We're bidding on a tender from a group of public technical colleges. They train drone pilots in sports halls and want a small indoor camera quadcopter, flown through video goggles: 75 mm motor to motor on the diagonal, ducted propellers, about 2,000 a year. Students will fly it into walls all day, so a flat wall must never reach the blades. The halls are unheated, −5 to 35 °C. Somebody will also lean a hand on a parked one, say 30 N. Keep it within 110 mm square, 50 mm high with the aerial, and 55 g ready to fly. I want thrust of at least three times its weight, and 3.3 minutes a pack at a mean 26 W. The camera must set by hand anywhere from 15 to 30 degrees up, and stay there. Staff must be able to change a motor or propeller without a soldering iron.

Some things are fixed. They own the packs: one 3.8 V, 0.5 Ah cell, 60 x 16.4 x 6.8 mm, 13 g, A30 socket. They own the goggles too, which settles the video set: a 29.2 mm square transmitter with holes on a 25.5 mm square, 4.8 g and 4.5 W, and its 14 mm camera. Keep the usual fits of this class: motor feet with three M1.4 on a 6.6 mm circle, 40 mm propellers for a 1.5 mm shaft. The tender wants five years of spares under our control, so no finished motors or flight controllers bought in. Catalogue components are fine.

Aim for €150 to make, without the pack. We have the usual light-engineering shop: sheet metal, printers, milling, an electronics line, moulding presses, lathes, grinding and a winding bench, with outside firms for castings, plating, heat treatment, rubber and die cutting. Two limits: our printers take rigid filament only, and our presses don't fill polycarbonate under 1 mm.

## Design

**What the brief asks of the thrust and the pack**

At the 55 g limit the craft weighs 0.54 N, so three times its weight is 1.62 N, or 0.40 N per propeller. I size the structure for 0.6 N each, to cover bursts. The other load case is the hand: 30 N on the roof, with the craft standing on the floor.

The pack holds 3.8 V x 0.5 Ah = 1.9 Wh. At 26 W, 3.3 minutes uses 1.43 Wh, which is 75% of it. The reserve is thin, so every gram counts.

**Fitting boards between four propellers**

A 75 mm diagonal puts the motors at ±26.5 mm. Their axes lie 37.5 mm from the centre, so the blade tips come within 17.5 mm of it. The transmitter sits at blade height. Set square to the craft, its rounded corners would reach 19.9 mm and be struck. Turned 45 degrees, its flat sides face the motors at 14.6 mm and clear the tips by 2.9 mm. The four holes then fall on the centre lines, 18.03 mm out, in the gaps between ducts.

The cell goes below the boards. Above them it would push the canopy up and put 13 g, the heaviest item, on top.

The aerial starts 32 mm above the floor and is 26 mm long. Upright it would reach 58 mm, against a limit of 50. Level, it would end 50.2 mm behind the centre, outside the ducts, and meet walls first. At 27 degrees above level it tops out at 45 mm and ends 48 mm back, inside the ducts' 49.35 mm.

**One moulded frame**

Ducts, motor pads, board posts, cell cradle and the stop ahead of the cell are one shot of PP, an impact copolymer for the cold halls. A separate cradle would need a second tool and screws, which works against the €150 aim. The cradle's lower straps lie 7.5 to 11.5 mm from the middle and its upper bars 3.8 to 6.4 mm. They never overlap in plan, so the two mould halves shut off through the cradle and no slides are needed.

The duct wall is 0.95 mm and flares to a lip of 22.85 mm radius, 2.85 mm beyond the blade tips. The tips run in the flare with 1.3 to 2 mm of gap, so the duct is more a guard than a thrust aid. The quarter facing the boards is low, which saves plastic where no wall can reach.

**Holding a soft cell without a loose strap**

A rubber band would be one more thing for students to lose. Instead, the straps and bars are leaf springs with small pips. A strap 4 x 0.7 mm over 16.6 mm has a stiffness of 192 x 1,600 x 0.114 / 16.6³ = 7.7 N/mm. Two of them, deflected 0.33 mm, press with 5 N. With friction of 0.3 on both faces that holds 3 N, about 23 times the cell's weight. A crash at 5 m/s, taken up over an assumed 6 mm, throws it forward with 0.013 x 5² / (2 x 0.006) = 27 N, so grip alone would let it slide, soft end first, into the wall.

A wall of the frame therefore stands 0.2 mm ahead of the cell, between the front ducts, with a rib back to the nose web. It bends most where the rib begins, 4.3 mm above the middle of the push: 27 x 4.3 / (13 x 2.4² / 6) = 9 N/mm², under half of what PP bears. Whether it lasts through daily crashes is to be tested. It stops the cell where the craft balances, and needn't open, since the cell slides in from behind.

**The motor**

The propeller is estimated to give 0.49 N at 50,000 rpm for 2.0 mN·m. Direct drive avoids gears at that speed. A motor of 24,000 rpm per volt gives 0.4 mN·m per ampere, so 5 A supplies the torque. Its back EMF is then 50,000 / 24,000 = 2.1 V, which leaves 1.7 V for resistance and sag. A 12,000 rpm/V winding would need 4.2 V, more than the cell's 3.8.

It is an outrunner with a 10 mm, nine-tooth stator, twelve magnets and a 0.15 mm air gap. That gap needs true bearing seats, so the 7075 aluminium base has both turned in one chucking. The bell cap is 7075 too, cut to spokes so that air reaches the coils. The flux ring is free-cutting low-carbon steel, and the shaft is hardened, ground 420 stainless. At 8,000 motors a year these are bar and tube jobs for the lathes. Cores of 0.2 mm sheet, magnets and 1.5 x 4 x 1.2 mm bearings come from catalogues.

An E-clip and shim below the lower bearing carry the thrust, so the bell comes off for cleaning.

**Propellers**

Polycarbonate at our 1 mm minimum leaves no useful aerofoil. Nylon PA6 fills blades 0.75 to 0.85 mm thick, and it bends before it breaks. It also swells in damp air, so the bore is 1.44 ± 0.031 mm: at least 0.029 mm tight on the shaft when dry. Its grip when damp is to be tested.

**Canopy and camera**

The canopy takes the crashes, so it is soft TPU. Our printers can't run that, so it is moulded, with four slides for the window, the aerial's way and the two sides. The camera sits in a rigid printed PETG ring between the canopy's cheeks. Its pads press 0.3 mm into each cheek, and that friction holds the tilt. Thickened walls beside the window stop it at 10 and 35 degrees.

**Boards, plugs and wires**

The flight board is our own: processor, gyro, converters and four motor controllers. It rides on silicone grommets against vibration. The video board rests on the post tops, 0.5 mm above the grommets, so the four canopy screws clamp it without squeezing them.

Motor leads leave between two feet of the base, 1.1 mm under the bell, and end in plugs beneath the flight board. The battery lead makes a loop, so its plug can be drawn. A 15 A fuse sits in its red wire, right behind the plug. Full throttle puts 22 A through it for seconds, 1.5 times its rating; a short draws about the cell's rated 95 x 0.5 = 47.5 A or more, over three times. That it carries the one and opens quickly on the other is to be tested.

**Assembly and service**

Motors are built first and screwed to their pads from below. Then come the flight board, motor plugs, video board, and the canopy with its camera. The camera's and the aerial's leads are plugged in while the canopy is held above its place. Aerial and receiver follow. Propellers go on just before the cell, each shaft backed from below. The cell slides in from behind up to its stop, with the battery lead held aside, and the plug follows. To change a motor, pull its plug, undo three screws and lift it out.

**Check against the brief**

- Diagonal 75 mm: met, 2 x 26.5 x √2 = 74.95 mm.
- 110 mm square, 50 mm high: met, 98.7 mm and 45 mm.
- 55 g: 47 g by estimate, which leaves 8 g for the new motor plugs and the other changes named below; to be weighed with them.
- Three times its weight: estimated at 4 x 0.49 / 0.46 = 4.3, or 4 x 0.49 / 0.54 = 3.6 if these changes use up the 55 g; to be tested.
- 3.3 minutes at 26 W: a warm pack's energy suffices, 1.43 of 1.9 Wh; a pack at −5 °C gives less, and how much is to be worked out; to be tested.
- Flat walls kept off the blades: met by 2.85 mm while the duct keeps its shape; how far it gives in a crash is to be tested. The propellers are open from above, and the tips stand about 0.4 mm over the lip. Fingers can reach them, so the flight board stops the motors by itself once the craft has flown and is down again. Its gyro chip also measures acceleration. With the throttle under 70% of hover thrust the craft sinks and reads less than 1 g, until the air from below holds it at a steady speed, roughly 3 m/s by estimate, where it reads 1 g too. A hall of an assumed 7 m ends that within 7 / 3 = 2.3 s. On the floor the 1 g lasts, so three seconds of it stop the motors. So does a second tipped past 70 degrees. A bump against a wall is over sooner. These limits are to be tested. With the throttle held above 70% the motors of an upright craft run on, and until they stop, fingers remain at risk. The buyer must be asked whether a rule to disarm first will do, or the ducts need grilles.
- 30 N on the roof: not shown. Each post takes 7.5 N into three ribs 1.0 mm wide, the likely weak point. Shared evenly over their 3.4 mm, it bends their 1.0 mm deep feet to 2.5 x 3.4 / 2 / (1.0 x 1.0² / 6) = 25.5 N/mm², about where this PP yields. They must be made deeper, then tested.
- −5 to 35 °C: to be tested, once the motors' heat at 35 °C is worked out.
- Camera 15 to 30 degrees: range met, 10 to 35. Whether friction holds it in crashes is to be tested.
- Motor or propeller changed without soldering: met for the propeller; missed for the motor, whose plug draws without an iron but is overloaded, until room is found for one that bears 5 A.
- Pack, video set, motor foot and shaft fits: met, with 16.6 mm for the 16.4 mm cell, board holes on 25.5 mm, three M1.4 on 6.6 mm and a 1.5 mm shaft.
- Own motors and flight controller: met, neither is bought in finished. For five years of spares, makers must be asked how long they will sell the catalogue parts.
- €150: not costed. The slide-free one-piece frame and catalogue cores serve it.

One weak spot could start a fire and must change. The motor plugs are catalogued at 1 A in still air and see 5 A at full throttle, cooled by the propellers' wash, which stops when a blade jams. They must give way to plugs catalogued for 5 A, whose room and weight have to be worked out.

A jammed motor can draw more than that, so the flight board cuts it off. If a motor is driven for 0.3 s without the back EMF of a turning rotor, all four stop until the pilot arms them again. A sound motor spins up in milliseconds. This is to be tested with a blocked propeller.

The others stay open. The battery plug is good for 15 A lasting and sees 22 A for seconds; its heating must be worked out, and full throttle timed to suit. In a crash tail first only the grip holds the cell, which then slides back with its plug, fuse and lead ahead of it; it needs a catch behind. Wires round the video board's edge pass about 1 mm from the blade tips, so they must be dressed with care, and need a clip. The lens edge stands about 1 mm out of its window, whose rim must come forward.

The model that follows doesn't yet have the new motor plugs or the other changes named here. They hold up its release, and so do the self-stopping motors and the cut-off for a jammed motor until both have passed their tests.

design.py (build123d, millimetres) builds the pieces and their assembly, and ends with product, the parts list, where each made piece names the folder of its shop programs. Its other words: bodies: what moves as one, the first standing still; joins: how the copies of a body hold; joints: a tree, each at 0 in the pose drawn; holds_by: the pair that keeps a setting, or hand, or load; flexible: thin and springy; stops: copies that meet at the end of a range; cables: drawn only; order: each copy with the way it comes from, and how far; show: about six seconds of the product at work; yearly: how many are made in a year; spec: the ratings, loads, sizes and flows of such a product; drives: what moves each axis; balances: it walks, flies, swims or balances; tolerances: datums, sizes and fits that matter, by piece. Part 1 of 2:

FILE: design.py
"""75 mm ducted FPV quadcopter for one cell, with digital video. X is forward, Y left, Z up."""

import functools
import math

from build123d import *


# Layout
ARM = 26.5  # motor axes from both centre lines
STACK_PITCH = 25.5  # the standard whoop board pattern, turned 45 degrees
POST_R = STACK_PITCH / math.sqrt(2)
ON_BED, HANGING = (Align.CENTER, Align.CENTER, Align.MIN), (Align.CENTER, Align.CENTER, Align.MAX)

# Ducts
DUCT_R, DUCT_WALL = 21.1, 0.95
DUCT_Z, DUCT_LOW, DUCT_TOP = 11.0, 14.3, 16.1  # underside, top of the inner quarter, top of the lip
LIP_R, LIP_WALL, LIP_LAND = 22.85, 0.8, 0.5
LIP_BLOCK, NOSE_BLOCK, LIP_RAMP = 8, 4, 16  # degrees: the thickened ends of the lip, and its run-out at the nose
STRUT_W, STRUT_H, BUMP_R = 1.5, 1.4, 0.62
PAD_Z, PAD_T, PAD_D, PAD_RELIEF = 5.2, 1.2, 9.6, 3.6
STRUT_LINE = [(4.0, PAD_Z + PAD_T / 2 - 0.15), (13.0, 7.6), (21.4, 11.2)]  # radius and height of a strut's middle
WEB_W, WEB_Z, WEB_TOP = 2.2, 12.2, 14.1
NOSE_W, NOSE_T, NOSE_BOSS, NOSE_HOLE = 2.6, 2.0, 3.8, 1.4

# Board posts
SEAT_Z, SEAT_T, SEAT_D = 8.0, 1.0, 4.8
POST_D, POST_H, POST_PILOT, POST_HOLE_DEPTH = 3.0, 7.0, 1.15, 6.0
PILOT_D, PILOT_H, PILOT_LEAD = 2.1, 0.9, 0.15  # each post ends in a spigot that locates the video board
RIB_W, RIB_FOOT, RIB_KNEE, RIB_Z = 1.0, 2.8, 5.0, 11.5
TIE_BAR_R, TIE_BAR_T = 23.4, 1.1

# Battery cradle, for a 500 mAh whoop cell of 16.4 x 6.8. The cell is sold separately, and is drawn in its place
CELL_L, CELL_W, CELL_H, CELL_X = 60.0, 16.4, 6.8, 3.0
CRADLE_WALL, CRADLE_TOP, CRADLE_X, CELL_PLAY = 1.0, 8.7, 11.5, 0.1
CRADLE_Y = CELL_W / 2 + CELL_PLAY
CELL_Z, CELL_SWELL, KEEL_W = 0.9, 0.15, 4.0  # the cell has room to swell up and down; the sprue feeds a keel between the straps
KEEL_T = CELL_Z - CELL_SWELL
STRAP_W, STRAP_T = 4.0, 0.7
PIP_W, PIP_RAMP, CELL_GRIP, BAR_BITE = 4.0, 30, 0.33, 0.27  # straps and bars are leaf springs, each with a pip in its middle: they share the travel and hold the pouch between them
BAR_X, BAR_W, NOTCH_Z = 3.8, 2.6, 4.0  # upper bars, and the notch between them, beside the USB socket
LEG_X, LEG_REACH, LEG_Z = 9.0, 14.4, 3.6
LEG_ROOT = [(23.2, CRADLE_TOP), (22.15, 9.6), (22.05, RIB_Z)]  # radius about the motor, and height: the legs pass the flight board 0.6 clear
DRAFT, SHUT_OFF = 0.75, 5
NOSE_STOP_PLAY, NOSE_STOP_T, NOSE_STOP_Z, NOSE_RIB_W, NOSE_RIB_Z = 0.1, 2.6, 1.5, 1.5, 8.6  # the wall ahead of the cell, and its rib, which passes over the cell to the nose web

# Motor 1002; heights count from the top of the pad
MOTOR_Z = PAD_Z + PAD_T
FOOT_PCD, FOOT_THREAD, FOOT_PITCH = 6.6, 1.4, 0.3  # the standard whoop motor foot, 3 x M1.4
FOOT_T, FOOT_D, FOOT_CUT_R, FOOT_CUT_AT = 1.8, 9.2, 2.5, 5.4
TUBE_D, TUBE_STEP_D, TUBE_BORE, TUBE_TOP = 4.8, 5.1, 3.3, 5.5
BEARING_D, BEARING_BORE, BEARING_W, BALLS, BALL_D, BALL_PCD = 4.0, 1.5, 1.2, 7, 0.6, 2.7  # size 681X
BEARING_SEAT = BEARING_D - 0.01
TEETH, STATOR_D, YOKE_D, TOOTH_W, TIP_R, SLOT_GAP = 9, 10.0, 5.9, 0.9, 4.55, 0.8  # of the steel
STATOR_Z, STACK_H, EPOXY = 2.75, 2.0, 0.08  # ten interlocked sheets of 0.2, coated on both faces and in the slots
CORE_H = STACK_H + 2 * EPOXY
COIL_R, COIL_TURNS, COIL_PITCH, COIL_END = 3.05, 3, 0.38, 0.55
LEAD_D, LEAD_PITCH, LEAD_Z, LEAD_ANGLE = 0.8, 0.9, 0.9, 60  # the phase leads leave side by side, between two feet
TAIL_D, TAIL_R, POTTING_R = 0.4, 3.7, 5.0  # their joints to the winding are potted there
BELL_D, RING_BORE, RING_Z, RING_TOP = 13.2, 12.2, 2.4, 5.6
POLES, MAGNET_H, MAGNET_W, AIR_GAP = 12, 2.2, 1.95, 0.15  # the magnets are as wide as cancels the cogging against the teeth and keeps the ring out of saturation
SPIGOT_Z, CAP_BORE, CAP_RIM, CAP_CEILING, CAP_EDGE, CAP_TOP, CAP_FLAT = 4.9, 11.2, 6.0, 6.1, 6.7, 7.4, 4.6
COMB_Z, COMB_SLOT, RING_PRESS = 4.3, 2.0, 0.04  # the ring is pressed on the cap's spigot, whose twelve teeth space the magnets
SPOKE_W, SPOKE_SLOT, SLOT_START, WINDOW_R = 0.65, 1.6, 3.2, 3.0
SHAFT_D, SHAFT_Z, SHAFT_TOP, COLLAR_D, COLLAR_PRESS = 1.5, -1.7, 12.0, 2.0, 0.017  # the collar is the middle of H7/s6 in the cap
SHOULDER_D = 2.3  # the cap is pressed down onto it, and it rests on the upper inner ring
JOURNAL_D = SHAFT_D - 0.005  # slides through the bearings
SHIM_T, END_PLAY, CLIP_D, CLIP_T, GROOVE_D, GROOVE_W = 0.3, 0.05, 3.0, 0.3, 1.2, 0.5  # the shim is chosen to set the end play
GROOVE_Z = -SHIM_T - END_PLAY - CLIP_T
BOND = 0.04  # play of a bonded seat
LEAD_IN, LEAD_STEP = 0.3, 0.1  # length of a lead-in, and its depth on a thin wall

# Propeller 1610: 40 mm, pitch 25.4, push fit on a 1.5 mm shaft
PROP_D, HUB_D, HUB_H, HUB_WAIST = 40.0, 4.5, 5.2, 2.9
HUB_BORE, HUB_BAND = 1.44, 0.031  # grips the shaft all round, 0.06 tight; the bore is gauged, so that no hub is loose when damp and warm
HUB_SINK_D, HUB_SINK = 2.1, 0.4  # lead-in under the hub
BLADE_TAIL, BLADE_CAMBER = 0.3, 0.04
AEROFOIL = [(0.2, 0.75), (0.45, 0.95), (0.7, 1.0), (0.88, 0.9), (0.97, 0.55)]  # from the trailing edge: share of the chord, share of the thickness
AEROFOIL_STEPS = [0, 4, 9, 14, 18, 21, 23, 25, 28, 32, 37, 42, 46]  # round the section, so that all sections loft point to point
BLADE = [
    (1.0, -1.7, 1.7, 0.8, 2.4, 2.2),
    (2.4, -1.6, 2.1, 0.7, 2.8, 1.5),
    (4.0, -1.6, 2.7, 0.6, 3.2, 1.1),
    (8.0, -1.8, 4.3, 0.6, 3.7, 0.85),
    (12.0, -2.2, 5.1, 0.8, 3.3, 0.8),
    (16.0, -2.9, 4.1, 1.1, 2.9, 0.8),
    (20.4, -4.2, 0.8, 1.3, 2.3, 0.75),
]
ROTORS = [  # name, side in x and y, hand (1: anticlockwise from above), angle of the blades, angle of the bell
    ("front left", 1, 1, 1, 63, 20),
    ("front right", 1, -1, -1, 115, 40),
    ("rear right", -1, -1, 1, 45, 108),
    ("rear left", -1, 1, -1, 130, 110),
]

# Board stack
GROMMET_Z, GROMMET_D, GROMMET_WAIST, GROMMET_BORE, GROMMET_H = SEAT_Z + SEAT_T, 4.9, 3.8, 2.8, 6.5
BOARD_Z, BOARD_T, BOARD_W, BOARD_EAR = 10.3, 1.0, 29.5, 2.8
SOCKET_ALONG, SOCKET_OUT, SOCKET_SIZE, PLUG_PROUD, PLUG_PITCH = 6.6, 13.0, (5.5, 3.2, 4.2), 1.2, 1.25  # PicoBlade
PLUG_GRIP = 0.02  # of a plug in its socket
POST_TOP = GROMMET_Z + POST_H
VIDEO_Z, VIDEO_T, VIDEO_W, VIDEO_HOLE = POST_TOP, 1.2, 29.2, 2.2
VIDEO_TOP = VIDEO_Z + VIDEO_T
UFL_AT, CAMERA_SOCKET_AT = (8.2, -12.2), (12.3, 4.4)  # in the board's own axes
UFL_D, UFL_H, UFL_BASE = 2.0, 1.25, 0.35  # the standard U.FL socket
STACK_SCREW_D, STACK_SCREW_L = 1.4, 10.0

# Canopy
FOOT_TOP, FOOT_UNDER, CANOPY_POST_D, CANOPY_HOLE = 21.8, 19.6, 3.9, 1.6
HOOD = [  # height, rear, front, half width. The flanks lean 3 degrees, for the mould's shut-off in the side windows
    (FOOT_UNDER, -14.8, 11.9, 9.4), (24.0, -13.7, 12.0, 9.2), (28.5, -12.6, 11.8, 9.0), (32.5, -11.5, 11.1, 8.7),
    (35.6, -10.3, 10.1, 8.4), (37.8, -8.8, 8.9, 7.6), (39.4, -6.4, 7.2, 6.2), (40.2, -4.2, 5.0, 4.4), (40.5, -2.6, 3.2, 2.8),
]
ROOM = [
    (FOOT_UNDER - 1, -13.0, 10.4, 7.3), (24.0, -11.7, 10.5, 7.3), (28.5, -10.6, 10.2, 7.3), (32.5, -9.6, 9.5, 7.2),
    (35.2, -8.6, 8.6, 6.9), (37.0, -7.3, 7.6, 6.3), (38.3, -5.4, 6.1, 5.1), (39.0, -3.0, 3.8, 3.2),
]
HOOD_FULL = (2.5, 3.1)  # how square the rear and the front of a section are
CROWN_X, CROWN_RINGS = 0.3, [(9.0, 40.4), (6.6, 40.6), (4.0, 40.8)]  # diameter and top of the steps round the crown
SKIRT_Z, REAR_LEG_W, REAR_SLOT_W, REAR_SLOT_END = 24.4, 8.6, 3.2, -8.4
REAR_LEG_LAND = [(-12.1, 19.0), (-9.5, 30.0)]
SIDE_WINDOW = [(-16.0, 30.0), (-9.6, 36.0), (-4.5, 38.2), (0.4, 37.2), (2.0, 33.5)]
CHEEK_X, CHEEK_Z, APRON_Z = 2.3, 28.0, 26.8
ROOF_SLOT, ROOF_SLOT_Z = [(-3.2, 4.2), (4.6, 3.9), (5.6, 6.2), (1.8, 6.2)], 36.6
WINDOW_AT, WINDOW_LEAN, WINDOW_L, WINDOW_W, WINDOW_DEPTH, RIM_W = (10.4, 32.2), 15, 15.2, 10.0, 4.5, 1.4
RIM_FACE = [(6.4, 41.5), (11.7, 32.0), (12.3, 22.0)]
SIDE_LEG = [  # out from the centre line; rear, front, under, top
    (17.6, -1.8, 1.8, FOOT_UNDER, FOOT_TOP - 0.1), (15.0, -2.0, 2.2, 20.0, 22.8), (13.0, -1.5, 3.3, 20.5, 24.8),
    (11.0, 0.2, 5.2, 22.3, 26.5), (9.0, 1.8, 7.8, 23.8, 27.6), (6.0, 2.6, 10.2, SKIRT_Z - 0.2, 28.2),
]
FRONT_LEG = [  # forward; half width, under, top
    (17.6, 1.8, FOOT_UNDER, FOOT_TOP - 0.1), (15.0, 1.8, 20.2, FOOT_TOP + 0.3), (12.6, 2.9, 22.2, 24.2), (9.5, 6.2, SKIRT_Z - 0.3, 26.0),
]
REAR_FOOT = [(-POST_R, 1.8), (-16.0, 1.9), (-14.4, 3.0), (-13.4, 4.2), (-11.5, 4.2)]

# Camera, 14 mm class; sizes along the lens count from the pivot
PIVOT_X, PIVOT_Z, CAMERA_TILT = 4.8, 31.0, 30
CAMERA_W, CAMERA_BACK, CAMERA_BOARD_T, HOLDER_W = 14.0, -5.0, 0.8, 11.0
LENS_D, LENS_FRONT, GLASS_D, BEZEL_D, BEZEL_STEP = 8.8, 7.0, 3.4, 7.2, 0.15
NECK_D, NECK_END = 7.0, 1.2  # the lens's M7 stem; the tips of the side screws stand behind the lens head
CAMERA_PLAY, JAW_L, JAW_H = 0.1, 1.6, 6.0  # the lens head slides through the adapter, and two jaws keep the holder level
CHEEK_IN, CHEEK_OUT, CHEEK_D, CHEEK_GRIP = 6.9, 8.4, 4.6, 0.3
SCREW_SEAT, SCREW_SEAT_D = 8.8, 3.9
ADAPTER_H, ADAPTER_T, ADAPTER_CORNER, ADAPTER_PILOT, ADAPTER_PLAY = 12.0, 4.4, 2.2, 1.7, 0.4
CAMERA_SCREW_D, CAMERA_SCREW_L = 2.0, 5.0
TILT_RANGE, STOP_Z = (-20, 5), 26.6  # the wall beside the window is thickened to the stops, which take the adapter's whole height

# Receiver, cable tie and antenna
RECEIVER_AT, RECEIVER_LEAN = (-8.2, 29.8), 14
RECEIVER_L, RECEIVER_H, RECEIVER_T, SLEEVE_WALL, SHELF_T = 18.4, 8.2, 3.0, 0.25, 1.4
TIE_W, TIE_T, TIE_HEAD = 2.5, 0.9, (4.6, 4.6, 3.8)
ANTENNA_ROOT, ANTENNA_RISE, STEM_RISE, STEM_L = (-24.2, 32.0), 27, 30.5, 19.0
LUG_L, LUG_W, LUG_H, SILL = 5.5, 4.0, 2.2, 0.5  # the sill of the rear slot runs on inside as a lug
COAX_GRIP, GROOVE_MOUTH, PASSAGE_H = 0.2, 0.8, 2.3  # the coax snaps into a groove in it, and its plug passes over it, under the shelf
COAX_D, SLEEVE_D, SLEEVE_L, WHIP_D, ANTENNA_L = 1.2, 4.4, 13.2, 2.6, 26.0
PLUG_W, PLUG_H, PLUG_IN, PIN_D, PIN_PITCH, PIN_IN, PIN_TAIL = 6.4, 3.2, 2.75, 1.0, 3.0, 3.0, 1.0  # the standard A30 whoop plug
PLUG_OUT, PLUG_RIBS, PLUG_RIB, BATTERY_LEAD_D = 8.0, 3, 0.4, 1.5  # its ribbed back covers the solder tails, grips the leads and takes two fingertips
FUSE_L, FUSE_W = 6.5, 3.0  # size 2410, in its sleeve


def polar(radius, angle):
    return radius * math.cos(math.radians(angle)), radius * math.sin(math.radians(angle))


def slope(height, angle):
    return height * math.tan(math.radians(angle))


def inward(sx, sy):
    """The direction from a motor to the middle of the craft."""
    return math.degrees(math.atan2(-sy, -sx))


def turned(profile):
    """A sketch on XZ from the corners (radius, height) of a turned outline."""
    with BuildSketch(Plane.XZ) as sketch:
        Polygon(*profile, align=None)
    return sketch.sketch


# ---------------------------------------------------------------- frame


@functools.cache
def duct(nose):
    """The duct at +x, +y about its own axis: ring, flared lip, four struts and the motor pad."""
    outer, knee, edge = DUCT_R + DUCT_WALL, DUCT_LOW - 0.5, 0.2
    lean = slope(knee - DUCT_Z, 1)
    foot = [(outer - lean, DUCT_Z + edge), (outer - edge - lean, DUCT_Z), (DUCT_R - lean, DUCT_Z), (DUCT_R, knee)]
    first = -90 - NOSE_BLOCK * nose
    with BuildPart() as part:
        # The quarter that faces the boards is low
        with BuildSketch(Plane.XZ.rotated((0, 0, 180))):
            Polygon(*foot, (DUCT_R + 0.15, DUCT_LOW), (outer - 0.25, DUCT_LOW), (outer - 2 * lean, knee), align=None)
        revolve(axis=Axis.Z, revolution_arc=first + 180)
        # The lip runs round the other three, and is thickened where the webs join
        block, flare = [(LIP_R - 0.05, WEB_Z + 0.1), (outer, WEB_Z + 0.1)], [(outer, knee)]
        for start, end, back in ((first, LIP_BLOCK - 90, block), (LIP_BLOCK - 90, 180 - LIP_BLOCK, flare), (180 - LIP_BLOCK, 180, block)):
            with BuildSketch(Plane.XZ.rotated((0, 0, start))):
                with BuildLine():
                    TangentArc((DUCT_R, knee), (LIP_R - LIP_WALL, DUCT_TOP), tangent=(0, 1))
                    Polyline((LIP_R - LIP_WALL, DUCT_TOP), (LIP_R, DUCT_TOP), (LIP_R, DUCT_TOP - LIP_LAND), *back, *foot)
                make_face()
            revolve(axis=Axis.Z, revolution_arc=end - start)
        if nose:
            for angle, top in ((-90 - LIP_RAMP, DUCT_LOW - 0.1), (first + 0.5, DUCT_TOP - 0.4)):
                with BuildSketch(Plane.XZ.rotated((0, 0, angle))):
                    Polygon((DUCT_R + 0.17, knee), (outer - 0.26, knee), (outer - 0.32, top), (DUCT_R + 0.2 + (top - knee) / 12, top), align=None)
            loft()
        for angle in range(0, 360, 90):
            with BuildLine(Plane.XZ.rotated((0, 0, angle))) as path:
                ThreePointArc(*STRUT_LINE)
            with BuildSketch(Plane(path.line @ 0, x_dir=(*polar(1, angle + 90), 0), z_dir=path.line % 0)):
                RectangleRounded(STRUT_W, STRUT_H, 0.45)
            sweep(path=path.line)
        # Each strut ends in a bump under the ring
        with BuildPart(mode=Mode.PRIVATE) as bump:
            with Locations((outer - BUMP_R - 0.1, 0, DUCT_Z - 1)):
                Cylinder(BUMP_R, 1.3, align=ON_BED)
            fillet(bump.edges().sort_by(Axis.Z)[0], BUMP_R - 0.1)
        with PolarLocations(0, 4):
            add(bump.part)
        with BuildSketch(Plane.XY.offset(PAD_Z)) as pad:
            Circle(PAD_D / 2)
            for angle in (0, 90):
                Rectangle(PAD_D + 3.4, STRUT_W - 0.2, rotation=angle)
            fillet([v for v in pad.vertices() if abs(v.center().length - PAD_D / 2) < 0.01], 2)
        extrude(amount=PAD_T)
        # The pad is flat on both sides, for the motor and for the heads of its screws
        with Locations((0, 0, PAD_Z - 2)):
            Cylinder(PAD_D / 2 - 0.1, 2, align=ON_BED, mode=Mode.SUBTRACT)
        with Locations((0, 0, MOTOR_Z)):
            Cylinder(PAD_D / 2, 2, align=ON_BED, mode=Mode.SUBTRACT)
            Hole(PAD_RELIEF / 2, 3)
            with PolarLocations(FOOT_PCD / 2, 3, start_angle=inward(1, 1)):
                Hole(FOOT_THREAD / 2 + 0.1, 3)
    return part.part


@functools.cache
def board_post():
    """The post on +x with its grommet seat, three ribs and the bar that ties the two ducts."""
    to_duct = math.degrees(math.atan2(ARM, ARM - POST_R))
    reach = math.hypot(ARM, ARM - POST_R) - DUCT_R - 0.4
    with BuildPart() as part:
        with Locations((POST_R, 0, SEAT_Z)):
            Cylinder(SEAT_D / 2, SEAT_T, align=ON_BED)
        with BuildSketch(Plane.XY.offset(GROMMET_Z)):
            with Locations((POST_R, 0)):
                Circle(POST_D / 2)
        extrude(amount=POST_H, taper=0.6)
        with Locations((POST_R, 0, POST_TOP)):
            Cylinder(PILOT_D / 2, PILOT_H - LEAD_IN, align=ON_BED)
        with Locations((POST_R, 0, POST_TOP + PILOT_H - LEAD_IN)):
            Cone(PILOT_D / 2, PILOT_D / 2 - LEAD_STEP, LEAD_IN, align=ON_BED)
        for angle, end in ((to_duct, reach), (-to_duct, reach), (0, TIE_BAR_R - POST_R)):
            with BuildSketch(Plane((POST_R, 0, 0), x_dir=(*polar(1, angle), 0), z_dir=(*polar(1, angle - 90), 0))):
                Polygon((1.5, SEAT_Z), (RIB_FOOT + 0.3, SEAT_Z), (RIB_KNEE + 0.2, RIB_Z - 0.7), (end, RIB_Z - 0.3), (end, RIB_Z + 0.8),
                        (RIB_KNEE - 0.1, RIB_Z + 0.8), (RIB_FOOT, GROMMET_Z + 0.3), (RIB_FOOT - 0.2, GROMMET_Z), (1.5, GROMMET_Z), align=None)
            extrude(amount=RIB_W / 2, both=True)
        with Locations((TIE_BAR_R, 0, RIB_Z + 0.2)):
            Box(TIE_BAR_T, 2 * (ARM - DUCT_R) - 0.4, TIE_BAR_T)
        with Locations((POST_R, 0, POST_TOP + PILOT_H - LEAD_IN)):
            Cone(POST_PILOT / 2 - slope(POST_HOLE_DEPTH, 0.6), POST_PILOT / 2, POST_HOLE_DEPTH, align=HANGING, mode=Mode.SUBTRACT)
            Cone(POST_PILOT / 2, POST_PILOT / 2 + PILOT_LEAD, LEAD_IN, align=ON_BED, mode=Mode.SUBTRACT)
    return part.part


@functools.cache
def web():
    """The bowed web between two ducts, on +x."""
    half = ARM - DUCT_R - 0.3
    with BuildPart() as part:
        with BuildSketch(Plane.XY.offset(WEB_Z)):
            with BuildLine():
                ThreePointArc((ARM + 2.9, -half), (ARM + WEB_W / 2, 0), (ARM + 2.9, half))
                Line((ARM + 2.9, half), (ARM - 0.6, half))
                ThreePointArc((ARM - 0.6, half), (ARM - WEB_W / 2, 0), (ARM - 0.6, -half))
                Line((ARM - 0.6, -half), (ARM + 2.9, -half))
            make_face()
        extrude(amount=WEB_TOP - WEB_Z)
        chamfer([e for e in part.edges().filter_by(GeomType.CIRCLE)], 0.35)
    return part.part


def cradle_room(x0, x1, z_tip, z_root):
    """The room between the cradle's walls from x0 to x1, drafted as the steel that forms it: narrowest at its tip."""
    with BuildPart() as part:
        for z in (z_tip, z_root):
            grow = abs(z - z_tip)
            with BuildSketch(Plane.XY.offset(z)):
                with Locations(((x0 + x1) / 2, 0)):
                    Rectangle(x1 - x0 + 2 * slope(grow, SHUT_OFF), 2 * (CRADLE_Y + slope(grow, DRAFT)))
        loft()
    return part.part


def strap_rooms():
    """The rooms above the two straps and the keel."""
    return [*(cradle_room(x0, x0 + STRAP_W, STRAP_T, RIB_Z + 1) for x0 in (CRADLE_X - STRAP_W, -CRADLE_X)), cradle_room(-KEEL_W / 2, KEEL_W / 2, KEEL_T, RIB_Z + 1)]


def leg_root(outline):
    """A solid about a motor's axis, from rows of radius and height: what the cradle's legs may fill, and the nose stop may not."""
    with BuildPart() as part:
        revolve(turned([(0, outline[0][1]), *outline, (0, outline[-1][1])]), Axis.Z)
    return part.part


@functools.cache
def cradle():
    """Two walls with straps below and bars above the cell, hung from the ducts by four legs."""
    outer, bar_z, strap = CRADLE_Y + CRADLE_WALL, CELL_Z + CELL_H + CELL_SWELL, CRADLE_X - STRAP_W
    with BuildPart() as leg:
        with BuildSketch(Plane.YZ.offset(LEG_X - 1)):
            Polygon((outer - 0.4, 1.4), (LEG_REACH - 1.3, LEG_Z - 0.6), (LEG_REACH - 0.6, LEG_Z + 0.6), (LEG_REACH - 0.2, RIB_Z), (outer - 0.4, RIB_Z), align=None)
        extrude(amount=2)
        with BuildSketch(Plane.XZ):
            with Locations((LEG_X, RIB_Z / 2)):
                Trapezoid(CRADLE_WALL + 0.2, RIB_Z, 90 - DRAFT, rotation=180)
        extrude(amount=LEG_REACH, both=True, mode=Mode.INTERSECT)
    root = leg_root(LEG_ROOT)
    with BuildPart() as under_board:
        with Locations((0, 0, CRADLE_TOP)):
            Box(2 * LEG_REACH + 2, 2 * LEG_REACH + 2, 4, align=ON_BED)
        with GridLocations(2 * ARM, 2 * ARM, 2, 2):
            add(root, mode=Mode.SUBTRACT)
    with BuildPart() as part:
        with BuildSketch(Plane.YZ) as section:
            Polygon((-outer, 0), (outer, 0), (outer + slope(RIB_Z, DRAFT), RIB_Z), (-outer - slope(RIB_Z, DRAFT), RIB_Z), align=None)
            fillet(section.vertices().group_by(Axis.Y)[0], 1.0)
        extrude(amount=LEG_REACH, both=True)
        with BuildSketch(Plane.XZ):
            side = [(CRADLE_X + 0.2, 0), (LEG_REACH - 0.5, LEG_Z + 0.6), (LEG_REACH - 0.2, RIB_Z)]
            Polygon(*side, *[(-x, z) for x, z in side[::-1]], align=None)
        extrude(amount=outer + 1, both=True, mode=Mode.INTERSECT)
        near, far = KEEL_W / 2 + slope(bar_z - KEEL_T, SHUT_OFF) - 0.05, strap - slope(bar_z - STRAP_T, SHUT_OFF) + 0.05
        add([cradle_room(near, far, bar_z, -1), cradle_room(-far, -near, bar_z, -1), *strap_rooms()], mode=Mode.SUBTRACT)
        end = CRADLE_X + slope(RIB_Z - STRAP_T, SHUT_OFF) - 0.05
        add([cradle_room(end, end + 5, RIB_Z, -1), cradle_room(-end - 5, -end, RIB_Z, -1)], mode=Mode.SUBTRACT)
        with BuildSketch(Plane.XY.offset(bar_z - 0.5)):
            with GridLocations(2 * (BAR_X + BAR_W) + 3, 0, 2, 1):
                Rectangle(3, 2 * CRADLE_Y)
        extrude(amount=2, mode=Mode.SUBTRACT)
        with BuildSketch(Plane.XZ) as notch:
            Polygon((-BAR_X + 0.4, NOTCH_Z), (BAR_X - 0.4, NOTCH_Z), (BAR_X, CRADLE_TOP + 0.1), (-BAR_X, CRADLE_TOP + 0.1), align=None)
            fillet(notch.vertices().group_by(Axis.Y)[0], 1.0)
        extrude(amount=outer + 1, both=True, mode=Mode.SUBTRACT)
        with BuildSketch(Plane.XZ):
            with Locations((0, STRAP_T)), GridLocations(2 * CRADLE_X - STRAP_W, 0, 2, 1):
                Trapezoid(STRAP_W - 0.2, CELL_Z - STRAP_T + CELL_GRIP, PIP_RAMP, align=(Align.CENTER, Align.MIN))
            with Locations((0, bar_z)), GridLocations(2 * BAR_X + BAR_W, 0, 2, 1):
                Trapezoid(BAR_W - 0.2, CELL_SWELL + BAR_BITE, PIP_RAMP, rotation=180, align=(Align.CENTER, Align.MIN))
        extrude(amount=PIP_W / 2, both=True)
        legs = [leg.part, leg.part.mirror(Plane.YZ)]
        add(legs + [one.mirror(Plane.XZ) for one in legs])
        add(under_board.part, mode=Mode.SUBTRACT)
    return part.part


@functools.cache
def nose_stop():
    """The wall between the front ducts that keeps the cell from sliding out ahead, with a rib back to the nose web."""
    x, lean = CELL_X + CELL_L / 2 + NOSE_STOP_PLAY, slope(DUCT_TOP - NOSE_STOP_Z, DRAFT)
    bore = leg_root([(DUCT_R + 0.5, 0), (DUCT_R + 0.3, DUCT_Z), (DUCT_R + 0.3, DUCT_LOW - 0.5), (LIP_R - 0.4, DUCT_TOP + 0.1)])
    with BuildPart() as part:
        with BuildSketch(Plane.XZ):
            Polygon((x, DUCT_TOP), (x + NOSE_STOP_T, DUCT_TOP), (x + NOSE_STOP_T - lean, NOSE_STOP_Z), (x + lean, NOSE_STOP_Z), align=None)
        extrude(amount=8, both=True)
        with Locations((ARM, ARM, 0), (ARM, -ARM, 0)):
            add(bore, mode=Mode.SUBTRACT)
        with BuildSketch(Plane.XZ):
            Polygon((ARM + 1.2, DUCT_TOP), (x + 0.5, DUCT_TOP), (x + 0.5, NOSE_RIB_Z), (ARM + 2.9, NOSE_RIB_Z), (ARM + 1.2, DUCT_TOP - NOSE_T - 1), align=None)
        extrude(amount=NOSE_RIB_W / 2, both=True)
    return part.part


@functools.cache
def make_frame():
    left = [Pos(ARM, ARM) * duct(True), (Pos(ARM, ARM) * duct(False)).mirror(Plane.YZ)]
    with BuildPart() as part:
        add(left + [one.mirror(Plane.XZ) for one in left])
        add(cradle())
        add(nose_stop())
        with PolarLocations(0, 4):
            add(board_post())
        with PolarLocations(0, 3, start_angle=90, angular_range=270):
            add(web())
        # The nose web stands level with the lips, and has a spare screw boss
        with BuildSketch(Plane.XY.offset(DUCT_TOP)):
            with Locations((ARM + 0.5, 0)):
                Rectangle(NOSE_W, 2 * (ARM - LIP_R + 0.5))
            with Locations((ARM, 0)):
                Circle(NOSE_BOSS / 2)
        extrude(amount=-NOSE_T, taper=2)
        with Locations((ARM, 0, DUCT_TOP)):
            Hole(NOSE_HOLE / 2, NOSE_T)
    return part.part


# ---------------------------------------------------------------- motor


@functools.cache
def make_motor_base():
    seat = BEARING_SEAT / 2
    outline = turned([
        (seat, LEAD_IN), (seat + LEAD_IN, 0), (FOOT_D / 2, 0), (FOOT_D / 2, FOOT_T), (TUBE_STEP_D / 2, FOOT_T), (TUBE_STEP_D / 2, STATOR_Z), (TUBE_D / 2, STATOR_Z),
        (TUBE_D / 2, TUBE_TOP - LEAD_IN), (TUBE_D / 2 - LEAD_STEP, TUBE_TOP), (seat + LEAD_STEP, TUBE_TOP), (seat, TUBE_TOP - LEAD_IN), (seat, TUBE_TOP - BEARING_W),
        (TUBE_BORE / 2, TUBE_TOP - BEARING_W), (TUBE_BORE / 2, BEARING_W), (seat, BEARING_W)])
    with BuildPart() as part:
        revolve(outline, Axis.Z)
        with PolarLocations(FOOT_CUT_AT, 3, start_angle=LEAD_ANGLE):
            Cylinder(FOOT_CUT_R, FOOT_T, align=ON_BED, mode=Mode.SUBTRACT)
        with PolarLocations(FOOT_PCD / 2, 3):
            Cylinder(FOOT_THREAD / 2, FOOT_T, align=ON_BED, mode=Mode.SUBTRACT)
    return part.part


@functools.cache
def make_stator_core():
    """The stack, drawn over its epoxy coat; only the pole faces and the bore are bare."""
    yoke, tip = YOKE_D / 2 + EPOXY, TIP_R - EPOXY
    with BuildPart() as part:
        with BuildSketch():
            Circle(STATOR_D / 2)
            Circle(tip, mode=Mode.SUBTRACT)
            with PolarLocations(TIP_R, TEETH, start_angle=180 / TEETH):
                Rectangle(2, SLOT_GAP - 2 * EPOXY, mode=Mode.SUBTRACT)
            Circle(yoke)
            Circle((TUBE_D + BOND) / 2, mode=Mode.SUBTRACT)
        extrude(amount=CORE_H)
        with BuildPart(mode=Mode.PRIVATE) as tooth:
            with BuildSketch(Plane.YZ.offset(yoke - 0.2)):
                with Locations((0, CORE_H / 2)):
                    RectangleRounded(TOOTH_W + 2 * EPOXY, CORE_H, EPOXY)
            extrude(amount=tip - yoke + 0.4)
        with PolarLocations(0, TEETH):
            add(tooth.part)
    return part.part


def lead_places(radius, z):
    """Where the three phase leads cross that radius; x runs along them."""
    return [Rot(0, 0, LEAD_ANGLE) * Pos(radius, k * LEAD_PITCH, z) for k in (-1, 0, 1)]


@functools.cache
def make_winding():
    """Nine coils in three phases, joined by their crossovers under the core, and the three tails that go down to the leads."""
    crossover, crossover_z = 0.3, -0.45
    with BuildPart() as coil:
        for k in range(COIL_TURNS):
            start = COIL_R + 0.1 + k * COIL_PITCH
            with BuildPart() as turn:
                with BuildSketch(Plane.YZ.offset(start - 0.03)):
                    with Locations((0, CORE_H / 2)):
                        RectangleRounded(2 * slope(start, 180 / TEETH) - 0.2, CORE_H + 2 * COIL_END, 0.8)
                extrude(amount=COIL_PITCH + 0.03)
                chamfer(turn.edges().filter_by(lambda e: e.bounding_box().size.X < 0.01), 0.12)
        with Locations((COIL_R, 0, CORE_H / 2)):
            Box(4, TOOTH_W + 2 * EPOXY + 0.02, CORE_H, mode=Mode.SUBTRACT)
    with BuildPart() as part:
        with PolarLocations(0, TEETH):
            add(coil.part)
        with BuildSketch(Plane.XY.offset(crossover_z)):
            Circle(COIL_R + 0.3)
            Circle(COIL_R - 0.1, mode=Mode.SUBTRACT)
            with Locations(*lead_places(TAIL_R - 0.25, 0)):
                Rectangle(1.0, TAIL_D + 0.1)
        extrude(amount=crossover)
        with Locations(*lead_places(TAIL_R, crossover_z)):
            Cylinder(TAIL_D / 2, STATOR_Z + crossover_z - LEAD_Z + LEAD_D / 2, align=HANGING)
    return part.part


@functools.cache
def make_lead_potting():
    """Epoxy between two feet of the base: it insulates the three joints, takes the pull of the leads and keeps them under the bell."""
    with BuildPart() as part:
        with BuildSketch(Plane.XY.offset(0.1)):
            with Locations(polar(FOOT_CUT_AT, LEAD_ANGLE)):
                Circle(FOOT_CUT_R)
            Circle(POTTING_R, mode=Mode.INTERSECT)
        extrude(amount=FOOT_T - 0.1)
        with Locations(*lead_places(TAIL_R, LEAD_Z - LEAD_D / 2)):
            Cylinder(TAIL_D / 2, FOOT_T, align=ON_BED, mode=Mode.SUBTRACT)
        with Locations(*[place * Rot(0, 90, 0) for place in lead_places(TAIL_R + TAIL_D / 4, LEAD_Z)]):
            Cylinder(LEAD_D / 2, POTTING_R, align=ON_BED, mode=Mode.SUBTRACT)
    return part.part


@functools.cache
def make_bell_cap():
    spigot = (RING_BORE + RING_PRESS) / 2
    outline = turned([
        (COLLAR_D / 2, CAP_CEILING), (CAP_BORE / 2, CAP_CEILING), (CAP_BORE / 2, COMB_Z), (spigot - LEAD_STEP, COMB_Z), (spigot, COMB_Z + LEAD_IN), (spigot, RING_TOP),
        (BELL_D / 2, RING_TOP), (BELL_D / 2, CAP_EDGE), (CAP_FLAT / 2, CAP_TOP), (COLLAR_D / 2, CAP_TOP)])
    with BuildPart() as part:
        revolve(outline, Axis.Z)
        # Three pairs of spokes: a slot in each pair, a window between pairs
        with BuildSketch(Plane.XY.offset(CAP_RIM)) as cuts:
            Circle(BELL_D)
            with PolarLocations(BELL_D / 2 + 1, 3):
                Rectangle(BELL_D + 2, SPOKE_SLOT + 2 * SPOKE_W, mode=Mode.SUBTRACT)
            fillet([v for v in cuts.vertices() if v.center().length < BELL_D / 4], WINDOW_R)
            with PolarLocations(SLOT_START + BELL_D / 4, 3):
                SlotCenterToCenter(BELL_D / 2, SPOKE_SLOT)
        extrude(amount=2, mode=Mode.SUBTRACT)
        # A notch in the spigot for each magnet
        with Locations((0, 0, SPIGOT_Z)), PolarLocations(RING_BORE / 2, POLES):
            Box(2, COMB_SLOT, 1, align=HANGING, mode=Mode.SUBTRACT)
    return part.part


def ring(outside, inside, height, z=0):
    with BuildPart() as part:
        with BuildSketch(Plane.XY.offset(z)):
            Circle(outside / 2)
            Circle(inside / 2, mode=Mode.SUBTRACT)
        extrude(amount=height)
    return part.part


@functools.cache
def make_flux_ring():
    with BuildPart() as part:
        add(ring(BELL_D, RING_BORE, RING_TOP - RING_Z, RING_Z))
        chamfer(part.edges().filter_by(GeomType.CIRCLE), 0.1)
    return part.part


@functools.cache
def make_magnet():
    with BuildPart() as part:
        add(ring(RING_BORE - BOND, STATOR_D + 2 * AIR_GAP, MAGNET_H, SPIGOT_Z - MAGNET_H))
        with Locations((RING_BORE / 2, 0, SPIGOT_Z)):
            Box(4, MAGNET_W, 3 * MAGNET_H, mode=Mode.INTERSECT)
    return part.part


@functools.cache
def make_shaft():
    r, journal, collar, groove = SHAFT_D / 2, JOURNAL_D / 2, (COLLAR_D + COLLAR_PRESS) / 2, GROOVE_D / 2
    outline = turned([
        (0, SHAFT_Z), (journal - LEAD_STEP, SHAFT_Z), (journal, SHAFT_Z + LEAD_IN), (journal, GROOVE_Z), (groove, GROOVE_Z), (groove, GROOVE_Z + GROOVE_W), (journal, GROOVE_Z + GROOVE_W),
        (journal, TUBE_TOP), (SHOULDER_D / 2, TUBE_TOP), (SHOULDER_D / 2, CAP_CEILING), (collar, CAP_CEILING), (collar, CAP_TOP - LEAD_IN), (collar - LEAD_STEP, CAP_TOP),
        (r, CAP_TOP), (r, SHAFT_TOP - 0.3), (r - 0.3, SHAFT_TOP), (0, SHAFT_TOP)])
    with BuildPart() as part:
        revolve(outline, Axis.Z)
    return part.part


@functools.cache
def make_bearing_outer():
    with BuildPart() as part:
        add(ring(BEARING_D, BALL_PCD + 0.35, BEARING_W))
        with Locations((0, 0, BEARING_W / 2)):
            Torus(BALL_PCD / 2, BALL_D / 2 + 0.01, mode=Mode.SUBTRACT)
    return part.part


@functools.cache
def make_bearing_inner():
    """The inner ring with its balls."""
    with BuildPart() as part:
        add(ring(BALL_PCD - 0.4, BEARING_BORE, BEARING_W))
        with Locations((0, 0, BEARING_W / 2)):
            with PolarLocations(BALL_PCD / 2, BALLS, start_angle=20):
                Sphere(BALL_D / 2)
    return part.part


@functools.cache
def make_shim():
    with BuildPart() as part:
        add(ring(2.3, SHAFT_D + 0.05, SHIM_T))
    return part.part


@functools.cache
def make_e_clip():
    with BuildPart() as part:
        with BuildSketch():
            Circle(CLIP_D / 2)
            Circle(GROOVE_D / 2, mode=Mode.SUBTRACT)
            with Locations((1, 0)):
                Rectangle(2, 1.0, mode=Mode.SUBTRACT)
        extrude(amount=CLIP_T)
    return part.part


def screw(d, length, head_d, head_h, crown, socket=0):
    """A pan or button head screw with a cross recess, or with a hexagon socket of that size."""
    with BuildPart() as part:
        Cylinder(head_d / 2, head_h, align=ON_BED)
        fillet(part.edges().sort_by(Axis.Z)[-1], crown)
        with Locations((0, 0, -length)):
            Cylinder(d / 2, length, align=ON_BED)
        chamfer(part.edges().sort_by(Axis.Z)[0], d / 8)
        with BuildSketch(Plane.XY.offset(head_h)):
            if socket:
                RegularPolygon(socket / 2, 6, major_radius=False)
            else:
                for angle in (0, 90):
                    Rectangle(0.6 * head_d, 0.15 * head_d, rotation=angle)
        extrude(amount=-0.6 * head_h, mode=Mode.SUBTRACT)
    return part.part


@functools.cache
def make_motor_screw():
    return screw(FOOT_THREAD, PAD_T + FOOT_T, 2.5, 0.7, 0.25)


# ---------------------------------------------------------------- propellers


def blade_point(row, along, above=0.0):
    """A point across the blade: along is 0 at the trailing edge and 1 at the leading edge; above counts from the camber line."""
    _, trail, lead, z_trail, z_lead, _ = row
    return trail + (lead - trail) * along, z_trail + (z_lead - z_trail) * along + 4 * BLADE_CAMBER * (lead - trail) * along * (1 - along) + above


def propeller(hand):
    with BuildPart() as blade:
        for row in BLADE:
            with BuildSketch(Plane.YZ.offset(row[0])):
                with BuildLine():
                    back, face = ([blade_point(row, 0, side * BLADE_TAIL / 2), *(blade_point(row, t, side * share * row[5] / 2) for t, share in AEROFOIL)] for side in (1, -1))
                    nose_round = [*back, blade_point(row, 1), *face[::-1]]
                    add(Edge.make_spline([Vector(p) for p in nose_round], parameters=AEROFOIL_STEPS))
                    Line(face[0], back[0])
                make_face()
        loft()
        Cylinder(PROP_D / 2, 2 * HUB_H, mode=Mode.INTERSECT, rotation=(0, 0, 90))
    outline = turned([(0, 0), (HUB_D / 2, 0), (HUB_D / 2, HUB_WAIST), (HUB_D / 2 - 0.1, HUB_H), (0, HUB_H)])
    with BuildPart() as part:
        revolve(outline, Axis.Z)
        fillet(part.edges().group_by(Axis.Z)[-1].filter_by(GeomType.CIRCLE).sort_by(SortBy.RADIUS)[-1], 0.7)
        with PolarLocations(0, 2):
            add(blade.part)
        Cylinder(HUB_BORE / 2, HUB_H, align=ON_BED, mode=Mode.SUBTRACT)
        Cone(HUB_SINK_D / 2, HUB_BORE / 2 - 0.05, HUB_SINK, align=ON_BED, mode=Mode.SUBTRACT)
        if hand < 0:
            mirror(about=Plane.XZ, mode=Mode.REPLACE)
    return part.part


@functools.cache
def make_propeller_ccw():
    return propeller(1)


@functools.cache
def make_propeller_cw():
    return propeller(-1)


# ---------------------------------------------------------------- board stack


@functools.cache
def make_flight_board():
    with BuildPart() as part:
        with BuildSketch() as outline:
            RectangleRounded(BOARD_W, BOARD_W, (BOARD_W - STACK_PITCH) / 2)
            with GridLocations(STACK_PITCH, STACK_PITCH, 2, 2):
                Circle(BOARD_EAR)
            fillet([v for v in outline.vertices() if abs(max(abs(v.X), abs(v.Y)) - BOARD_W / 2) < 0.01 and min(abs(v.X), abs(v.Y)) < STACK_PITCH / 2], 1.0)
            with GridLocations(STACK_PITCH, STACK_PITCH, 2, 2):
                Circle(GROMMET_WAIST / 2, mode=Mode.SUBTRACT)
        extrude(amount=BOARD_T)
    return part.part


@functools.cache
def make_grommet():
    r, waist, groove = GROMMET_D / 2, GROMMET_WAIST / 2, BOARD_Z - GROMMET_Z
    outline = turned([(GROMMET_BORE / 2, 0), (r, 0), (r, groove), (waist, groove), (waist, groove + BOARD_T), (r, groove + BOARD_T), (r, GROMMET_H), (GROMMET_BORE / 2, GROMMET_H)])
    with BuildPart() as part:
        revolve(outline, Axis.Z)
        rims = part.edges().filter_by(GeomType.CIRCLE).group_by(SortBy.RADIUS)[-1].sort_by(Axis.Z)
        fillet(rims[-1], 0.7)
        fillet(rims[0], 0.4)
    return part.part


@functools.cache
def make_motor_socket():
    long, wide, high = SOCKET_SIZE
    with BuildPart() as part:
        Box(long, wide, high, align=ON_BED)
        with BuildSketch(Plane.XY.offset(high)):
            add(plug_section())
        extrude(amount=1 - high, mode=Mode.SUBTRACT)
    return part.part


def plug_section(grip=0):
    """A motor plug seen from its wires, with the key that polarises it."""
    long, wide, _ = SOCKET_SIZE
    with BuildSketch() as sketch:
        Rectangle(long - 1.2 + 2 * grip, wide - 1.1 + 2 * grip)
        with Locations((0, wide / 2 - 0.5)):
            Rectangle(2.0, 0.5)
    return sketch.sketch


@functools.cache
def make_motor_plug():
    long, wide, high = SOCKET_SIZE
    with BuildPart() as part:
        with BuildSketch(Plane.XY.offset(1)):
            add(plug_section(PLUG_GRIP))
        extrude(amount=high - 1)
        with Locations((0, 0, high)):
            Box(long - 0.5, wide - 0.4, PLUG_PROUD, align=ON_BED)
    return part.part


@functools.cache
def make_video_board():
    """The transmitter in its own axes: x points between the front and the left post."""
    chips = [(-7.0, -7.6, 6.0, 5.0, 0.8), (0.5, 1.0, 11.0, 11.0, 1.0), (-6.5, 9.5, 5.0, 5.0, 0.8), (10.6, -5.0, 3.0, 3.0, 0.8), (-12.6, 7.6, 1.8, 2.8, 1.1)]
    with BuildPart() as part:
        with BuildSketch():
            RectangleRounded(VIDEO_W, VIDEO_W, (VIDEO_W - STACK_PITCH) / 2)
            with GridLocations(STACK_PITCH, STACK_PITCH, 2, 2):
                Circle(VIDEO_HOLE / 2, mode=Mode.SUBTRACT)
        extrude(amount=VIDEO_T)
        for x, y, long, wide, high in chips:
            with Locations((x, y, VIDEO_T)):
                Box(long, wide, high, align=ON_BED)
        # Rows of chip parts, and the sealant over the power and serial pads
        with BuildSketch(Plane.XY.offset(VIDEO_T)):
            for x, y, count, angle in ((-11.3, -6.6, 7, 90), (-6.2, -12.2, 8, 0), (2.6, -12.4, 6, 0), (-12.8, 4.2, 3, 90), (-9.6, 4.0, 5, 90), (-0.8, -8.0, 4, 90), (2.0, 11.5, 8, 0)):
                with Locations(Location((x, y), angle)):
                    with GridLocations(0.9, 0, count, 1):
                        Rectangle(0.5, 1.0)
        extrude(amount=0.4)
        with BuildPart(Pos(-12.6, 0.6, VIDEO_T)) as sealant:
            Box(3.6, 3.8, 1.2, align=ON_BED)
            fillet(sealant.edges().group_by(Axis.Z)[-1] + sealant.edges().filter_by(Axis.Z), 0.9)
        with Locations((*UFL_AT, VIDEO_T)):
            Box(2.6, 2.6, UFL_BASE, align=ON_BED)
            Cylinder(UFL_D / 2, UFL_H, align=ON_BED)
        with Locations((0, 0, -1)):
            Box(18, 18, 1, align=ON_BED)  # shield can
    return part.part


@functools.cache
def make_camera_socket():
    with BuildPart() as part:
        Box(3.8, 8.0, 2.6, align=ON_BED)
        with Locations((-1.9, 0, 1.3)):
            Box(1.0, 6.4, 1.4, mode=Mode.SUBTRACT)
    return part.part


@functools.cache
def make_antenna_plug():
    """U.FL plug; the coax leaves along x."""
    with BuildPart() as part:
        with Locations((0, 0, UFL_BASE)):
            Cylinder(UFL_D / 2 + 0.2, 1.6, align=ON_BED)
        with Locations((1.4, 0, 1.6)):
            Box(2.8, 2.0, 1.0)
        with Locations((3.6, 0, 1.5)):
            Cylinder(0.8, 1.8, rotation=(0, 90, 0))
        Cylinder(UFL_D / 2 - PLUG_GRIP, UFL_H, align=ON_BED, mode=Mode.SUBTRACT)
    return part.part


@functools.cache
def make_stack_screw():
    return screw(STACK_SCREW_D, STACK_SCREW_L, 2.7, 1.1, 0.45)


# ---------------------------------------------------------------- canopy and camera

PIVOT = Location((PIVOT_X, 0, PIVOT_Z), (0, 90 - CAMERA_TILT, 0))  # z looks through the lens
STEM_END = Location((ANTENNA_ROOT[0], 0, ANTENNA_ROOT[1]), (0, STEM_RISE, 0)) * Pos(STEM_L, 0, 0)  # x runs down the coax
RECEIVER = Location((RECEIVER_AT[0], 0, RECEIVER_AT[1]), (0, RECEIVER_LEAN, 0))
WINDOW = Plane(Location((WINDOW_AT[0], 0, WINDOW_AT[1]), (0, 90 - WINDOW_LEAN, 0)))  # z looks out of the window


def dome(rows):
    """A smooth body through level, egg-shaped sections."""
    with BuildPart() as part:
        for z, rear, front, half in rows:
            points = []
            for angle in range(180, 540, 20):
                c, s = polar(1, angle)
                full = HOOD_FULL[c > 0]
                reach = (abs(c) ** full + abs(s) ** full) ** (-1 / full)
                points.append(Vector(CROWN_X + ((front if c > 0 else rear) - CROWN_X) * reach * abs(c), half * reach * s))
            with BuildSketch(Plane.XY.offset(z)):
                with BuildLine():
                    add(Edge.make_spline(points, periodic=True, parameters=list(range(len(points) + 1))))
                make_face()
        loft()
    return part.part


def window_cut(length):
    """The window, with a level sill, so that its slide draws forward."""
    rise = slope(WINDOW_DEPTH, WINDOW_LEAN) + 0.1
    with BuildPart() as part:
        with BuildSketch(WINDOW.offset(-WINDOW_DEPTH)):
            with Locations((-rise / 2, 0)):
                SlotOverall(WINDOW_L - rise, WINDOW_W - 0.1)
        with BuildSketch(WINDOW) as mouth:
            SlotOverall(WINDOW_L, WINDOW_W)
        loft()
        extrude(mouth.sketch, amount=length, dir=(1, 0, 0))
    return part.part


def roof_slots(height):
    with BuildPart() as part:
        with BuildSketch(Plane.XY.offset(ROOF_SLOT_Z)):
            Polygon(*ROOF_SLOT, align=None)
        extrude(amount=height, taper=-1)
        mirror(about=Plane.XZ)
    return part.part


def antenna_way(length):
    """The passage for the antenna's plug, with the groove for its coax in the floor; it runs back from the end of the lug."""
    with BuildPart() as part:
        with BuildSketch(Plane(STEM_END * Pos(0.5, 0, 0) * Rot(0, -90, 0))):
            Circle((COAX_D - COAX_GRIP) / 2)
            Rectangle(SILL, GROOVE_MOUTH, align=(Align.MIN, Align.CENTER))
            with Locations((SILL, 0)):
                Rectangle(PASSAGE_H, REAR_SLOT_W, align=(Align.MIN, Align.CENTER))
        extrude(amount=length)
    return part.part

@functools.cache
def make_canopy():
    with BuildPart() as rim:
        with BuildSketch(WINDOW.offset(-5)):
            SlotOverall(WINDOW_L + 2 * RIM_W, WINDOW_W + 2 * RIM_W)
        extrude(amount=10)
        with BuildSketch(Plane.XZ):
            with BuildLine():
                ThreePointArc(*RIM_FACE)
                Polyline(RIM_FACE[-1], (0, RIM_FACE[-1][1]), (0, RIM_FACE[0][1]), RIM_FACE[0])
            make_face()
        extrude(amount=WINDOW_W, both=True, mode=Mode.INTERSECT)
        fillet(rim.faces().sort_by(Axis.X)[-1].edges(), 0.5)
    with BuildPart() as side_leg:
        for y, rear, front, under, top in SIDE_LEG:
            with BuildSketch(Plane.XZ.offset(y)):
                with Locations(((rear + front) / 2, (under + top) / 2)):
                    RectangleRounded(front - rear, top - under, 0.6)
        loft()
    with BuildPart() as front_leg:
        for x, half, under, top in FRONT_LEG:
            with BuildSketch(Plane.YZ.offset(x)):
                with Locations((0, (under + top) / 2)):
                    RectangleRounded(2 * half, top - under, 0.6)
        loft()
    # The room ends at the adapter's face in both end positions, which leaves a stop on each side of the window
    with BuildPart() as room:
        add(dome(ROOM))
        with BuildSketch(Plane.XZ) as stops:
            for tilt in TILT_RANGE:
                with Locations(Location((PIVOT_X, PIVOT_Z), CAMERA_TILT + tilt) * Pos(ADAPTER_T / 2, 0)):
                    Rectangle(10, 20, align=(Align.MIN, Align.CENTER), mode=Mode.INTERSECT if stops.sketch_local else Mode.ADD)
            with Locations((PIVOT_X, STOP_Z)):
                Rectangle(30, 20, align=HANGING[1:], mode=Mode.SUBTRACT)
        extrude(amount=WINDOW_W, both=True, mode=Mode.SUBTRACT)
    hood, window, slots, way = dome(HOOD), window_cut(5), roof_slots(5), antenna_way(STEM_L)
    with BuildPart() as part:
        add(hood)
        # Side windows, and the skirt under the cheeks
        for side in (1, -1):
            with BuildSketch(Plane.XZ.offset(side * REAR_LEG_W / 2)):
                with BuildLine():
                    Spline(*SIDE_WINDOW)
                    Polyline(SIDE_WINDOW[-1], (CHEEK_X, CHEEK_Z), (CHEEK_X, VIDEO_TOP), (SIDE_WINDOW[0][0], VIDEO_TOP), SIDE_WINDOW[0])
                make_face()
            extrude(amount=side * 6, mode=Mode.SUBTRACT)
        with Locations((0, 0, SKIRT_Z)):
            Box(15, 20, 6, align=(Align.MIN, Align.CENTER, Align.MAX), mode=Mode.SUBTRACT)
        add([rim.part, front_leg.part, side_leg.part, side_leg.part.mirror(Plane.XZ)])
        with BuildSketch(Plane.XY.offset(FOOT_UNDER - 0.1)):
            Polygon(*REAR_FOOT, *[(x, -y) for x, y in REAR_FOOT[::-1]], align=None)
        extrude(amount=FOOT_TOP - FOOT_UNDER)
        add(room.part, mode=Mode.SUBTRACT)
        # The inner edges of the rear leg are blunted
        with BuildSketch(Plane.XZ):
            Polygon(*REAR_LEG_LAND, (-5, REAR_LEG_LAND[-1][1]), (-5, REAR_LEG_LAND[0][1]), align=None)
        extrude(amount=REAR_LEG_W / 2 + 0.1, both=True, mode=Mode.SUBTRACT)
        for d, top in CROWN_RINGS:
            with Locations((CROWN_X, 0, top)):
                Cylinder(d / 2, 0.8, align=HANGING)
        add([window, slots], mode=Mode.SUBTRACT)
        # The rear slot, the lug under it, and the shelf across it, to which the receiver is tied
        with BuildSketch(Plane.XZ):
            sill = [(x, ANTENNA_ROOT[1] - slope(x - ANTENNA_ROOT[0], STEM_RISE) + SILL + 1) for x in (-16, REAR_SLOT_END)]
            Polygon(*sill, (REAR_SLOT_END, HOOD[-1][0]), (-16, HOOD[-1][0]), align=None)
        extrude(amount=REAR_SLOT_W / 2, both=True, mode=Mode.SUBTRACT)
        with Locations(STEM_END * Pos(0, 0, SILL)):
            Box(LUG_L, LUG_W, LUG_H, align=(Align.MAX, Align.CENTER, Align.MAX))
        with Locations(RECEIVER):
            with Locations((-RECEIVER_T / 2 - SHELF_T / 2, 0, 0)):
                Box(SHELF_T, REAR_LEG_W - 1, RECEIVER_H)
            Box(RECEIVER_T, RECEIVER_L, RECEIVER_H + 0.6, mode=Mode.SUBTRACT)
        add(way, mode=Mode.SUBTRACT)
        # Flat cheeks for the camera screws, with a pad inside
        for side in (1, -1):
            with BuildSketch(Plane.XZ.offset(side * CHEEK_IN)):
                with Locations((PIVOT_X, PIVOT_Z)):
                    Circle(CHEEK_D / 2)
            extrude(amount=side * 1.0)
            with BuildSketch(Plane.XZ.offset(side * CHEEK_OUT)):
                with Locations((PIVOT_X - 1, PIVOT_Z + 3)):
                    RectangleRounded(8, 10.6, 2.6)
            extrude(amount=side * 1.0, mode=Mode.SUBTRACT)
            with BuildSketch(Plane.XZ.offset(side * SCREW_SEAT)):
                with Locations((PIVOT_X, PIVOT_Z)):
                    Circle(SCREW_SEAT_D / 2)
                    Rectangle(SCREW_SEAT_D, PIVOT_Z - APRON_Z, align=HANGING[1:])
            extrude(amount=-side * 1.2)
        # Room for the adapter to swing
        for tilt in (*TILT_RANGE, sum(TILT_RANGE) / 2):
            with BuildSketch(Plane(PIVOT * Rot(0, -tilt, 0)).offset(ADAPTER_T / 2)):
                add(adapter_outline(ADAPTER_H + 2 * ADAPTER_PLAY, 2 * CHEEK_IN))
            extrude(amount=-ADAPTER_T - 2, mode=Mode.SUBTRACT)
        with Locations((PIVOT_X, 0, PIVOT_Z)):
            Cylinder(CAMERA_SCREW_D / 2 + 0.1, 2 * SCREW_SEAT + 1, rotation=(90, 0, 0), mode=Mode.SUBTRACT)
        with Locations((0, 0, VIDEO_TOP)):
            with PolarLocations(POST_R, 4):
                Cylinder(CANOPY_POST_D / 2, FOOT_TOP - VIDEO_TOP, align=ON_BED)
                Cylinder(CANOPY_HOLE / 2, 6, align=ON_BED, mode=Mode.SUBTRACT)
    return part.part


def adapter_outline(height, width):
    with BuildSketch() as outline:
        Rectangle(height, width)
        chamfer(outline.vertices(), ADAPTER_CORNER)
        fillet(outline.vertices(), 1.0)
    return outline.sketch


@functools.cache
def make_camera_adapter():
    """A rigid ring. Its two pads are pressed into the soft cheeks, and their friction keeps the tilt."""
    with BuildPart() as part:
        with BuildSketch():
            add(adapter_outline(ADAPTER_H, 2 * CHEEK_IN))
            Circle(LENS_D / 2 + CAMERA_PLAY, mode=Mode.SUBTRACT)
        extrude(amount=ADAPTER_T / 2, both=True)
        with Locations((0, 0, -ADAPTER_T / 2)):
            Cone(LENS_D / 2 + CAMERA_PLAY + LEAD_IN, LENS_D / 2 + CAMERA_PLAY, LEAD_IN, align=ON_BED, mode=Mode.SUBTRACT)
        for side in (1, -1):
            with BuildSketch(Plane.YZ):
                flat, root, tip = HOLDER_W / 2 + CAMERA_PLAY / 2, -ADAPTER_T / 2, -ADAPTER_T / 2 - JAW_L
                jaw = [(flat, root), (flat, tip + LEAD_IN), (flat + LEAD_IN, tip), (CHEEK_IN, tip), (CHEEK_IN, root)]
                Polygon(*[(side * y, z) for y, z in jaw[::side]], align=None)
            extrude(amount=JAW_H / 2, both=True)
            with Locations(Location((0, side * CHEEK_IN, 0), (-90 * side, 0, 0))):
                Cone(ADAPTER_T / 2 - 0.1, ADAPTER_T / 2 - 0.4, CHEEK_GRIP, align=ON_BED)
        Cylinder(ADAPTER_PILOT / 2, 2 * SCREW_SEAT, rotation=(90, 0, 0), mode=Mode.SUBTRACT)
    return part.part


@functools.cache
def make_camera():
    """Sensor board, lens holder and lens barrel."""
    with BuildPart() as part:
        with BuildSketch(Plane.XY.offset(CAMERA_BACK)):
            RectangleRounded(CAMERA_W, CAMERA_W - 0.4, 1.5)
        extrude(amount=CAMERA_BOARD_T)
        with BuildSketch(Plane.XY.offset(CAMERA_BACK + CAMERA_BOARD_T)):
            RectangleRounded(HOLDER_W, HOLDER_W, 1.5)
        extrude(amount=-ADAPTER_T / 2 - CAMERA_BACK - CAMERA_BOARD_T)
        Cylinder(NECK_D / 2, ADAPTER_T)
        with Locations((0, 0, NECK_END)):
            Cylinder(LENS_D / 2, LENS_FRONT - NECK_END, align=ON_BED)
        chamfer(part.edges().sort_by(Axis.Z)[-1], 0.3)
        with Locations((0, 0, LENS_FRONT)):
            CounterBoreHole(GLASS_D / 2, BEZEL_D / 2, BEZEL_STEP, 1.2)
            CounterSinkHole(GLASS_D / 2, GLASS_D / 2 + 1.4, 1.2, 150)
        with Locations((1.0, 0, CAMERA_BACK - 0.6)):
            Box(3.4, 9.0, 1.2)  # plug of the coaxial lead
    return part.part


@functools.cache
def make_lens_glass():
    with BuildPart() as part:
        with BuildSketch(Plane.XZ):
            with BuildLine():
                Polyline((0, 1.1), (0, 0), (GLASS_D / 2, 0), (GLASS_D / 2, 0.7))
                RadiusArc((GLASS_D / 2, 0.7), (0, 1.1), -3.8)
            make_face()
        revolve(axis=Axis.Z)
    return part.part


@functools.cache
def make_camera_screw():
    return screw(CAMERA_SCREW_D, CAMERA_SCREW_L, 3.5, 1.3, 0.9, socket=1.3)
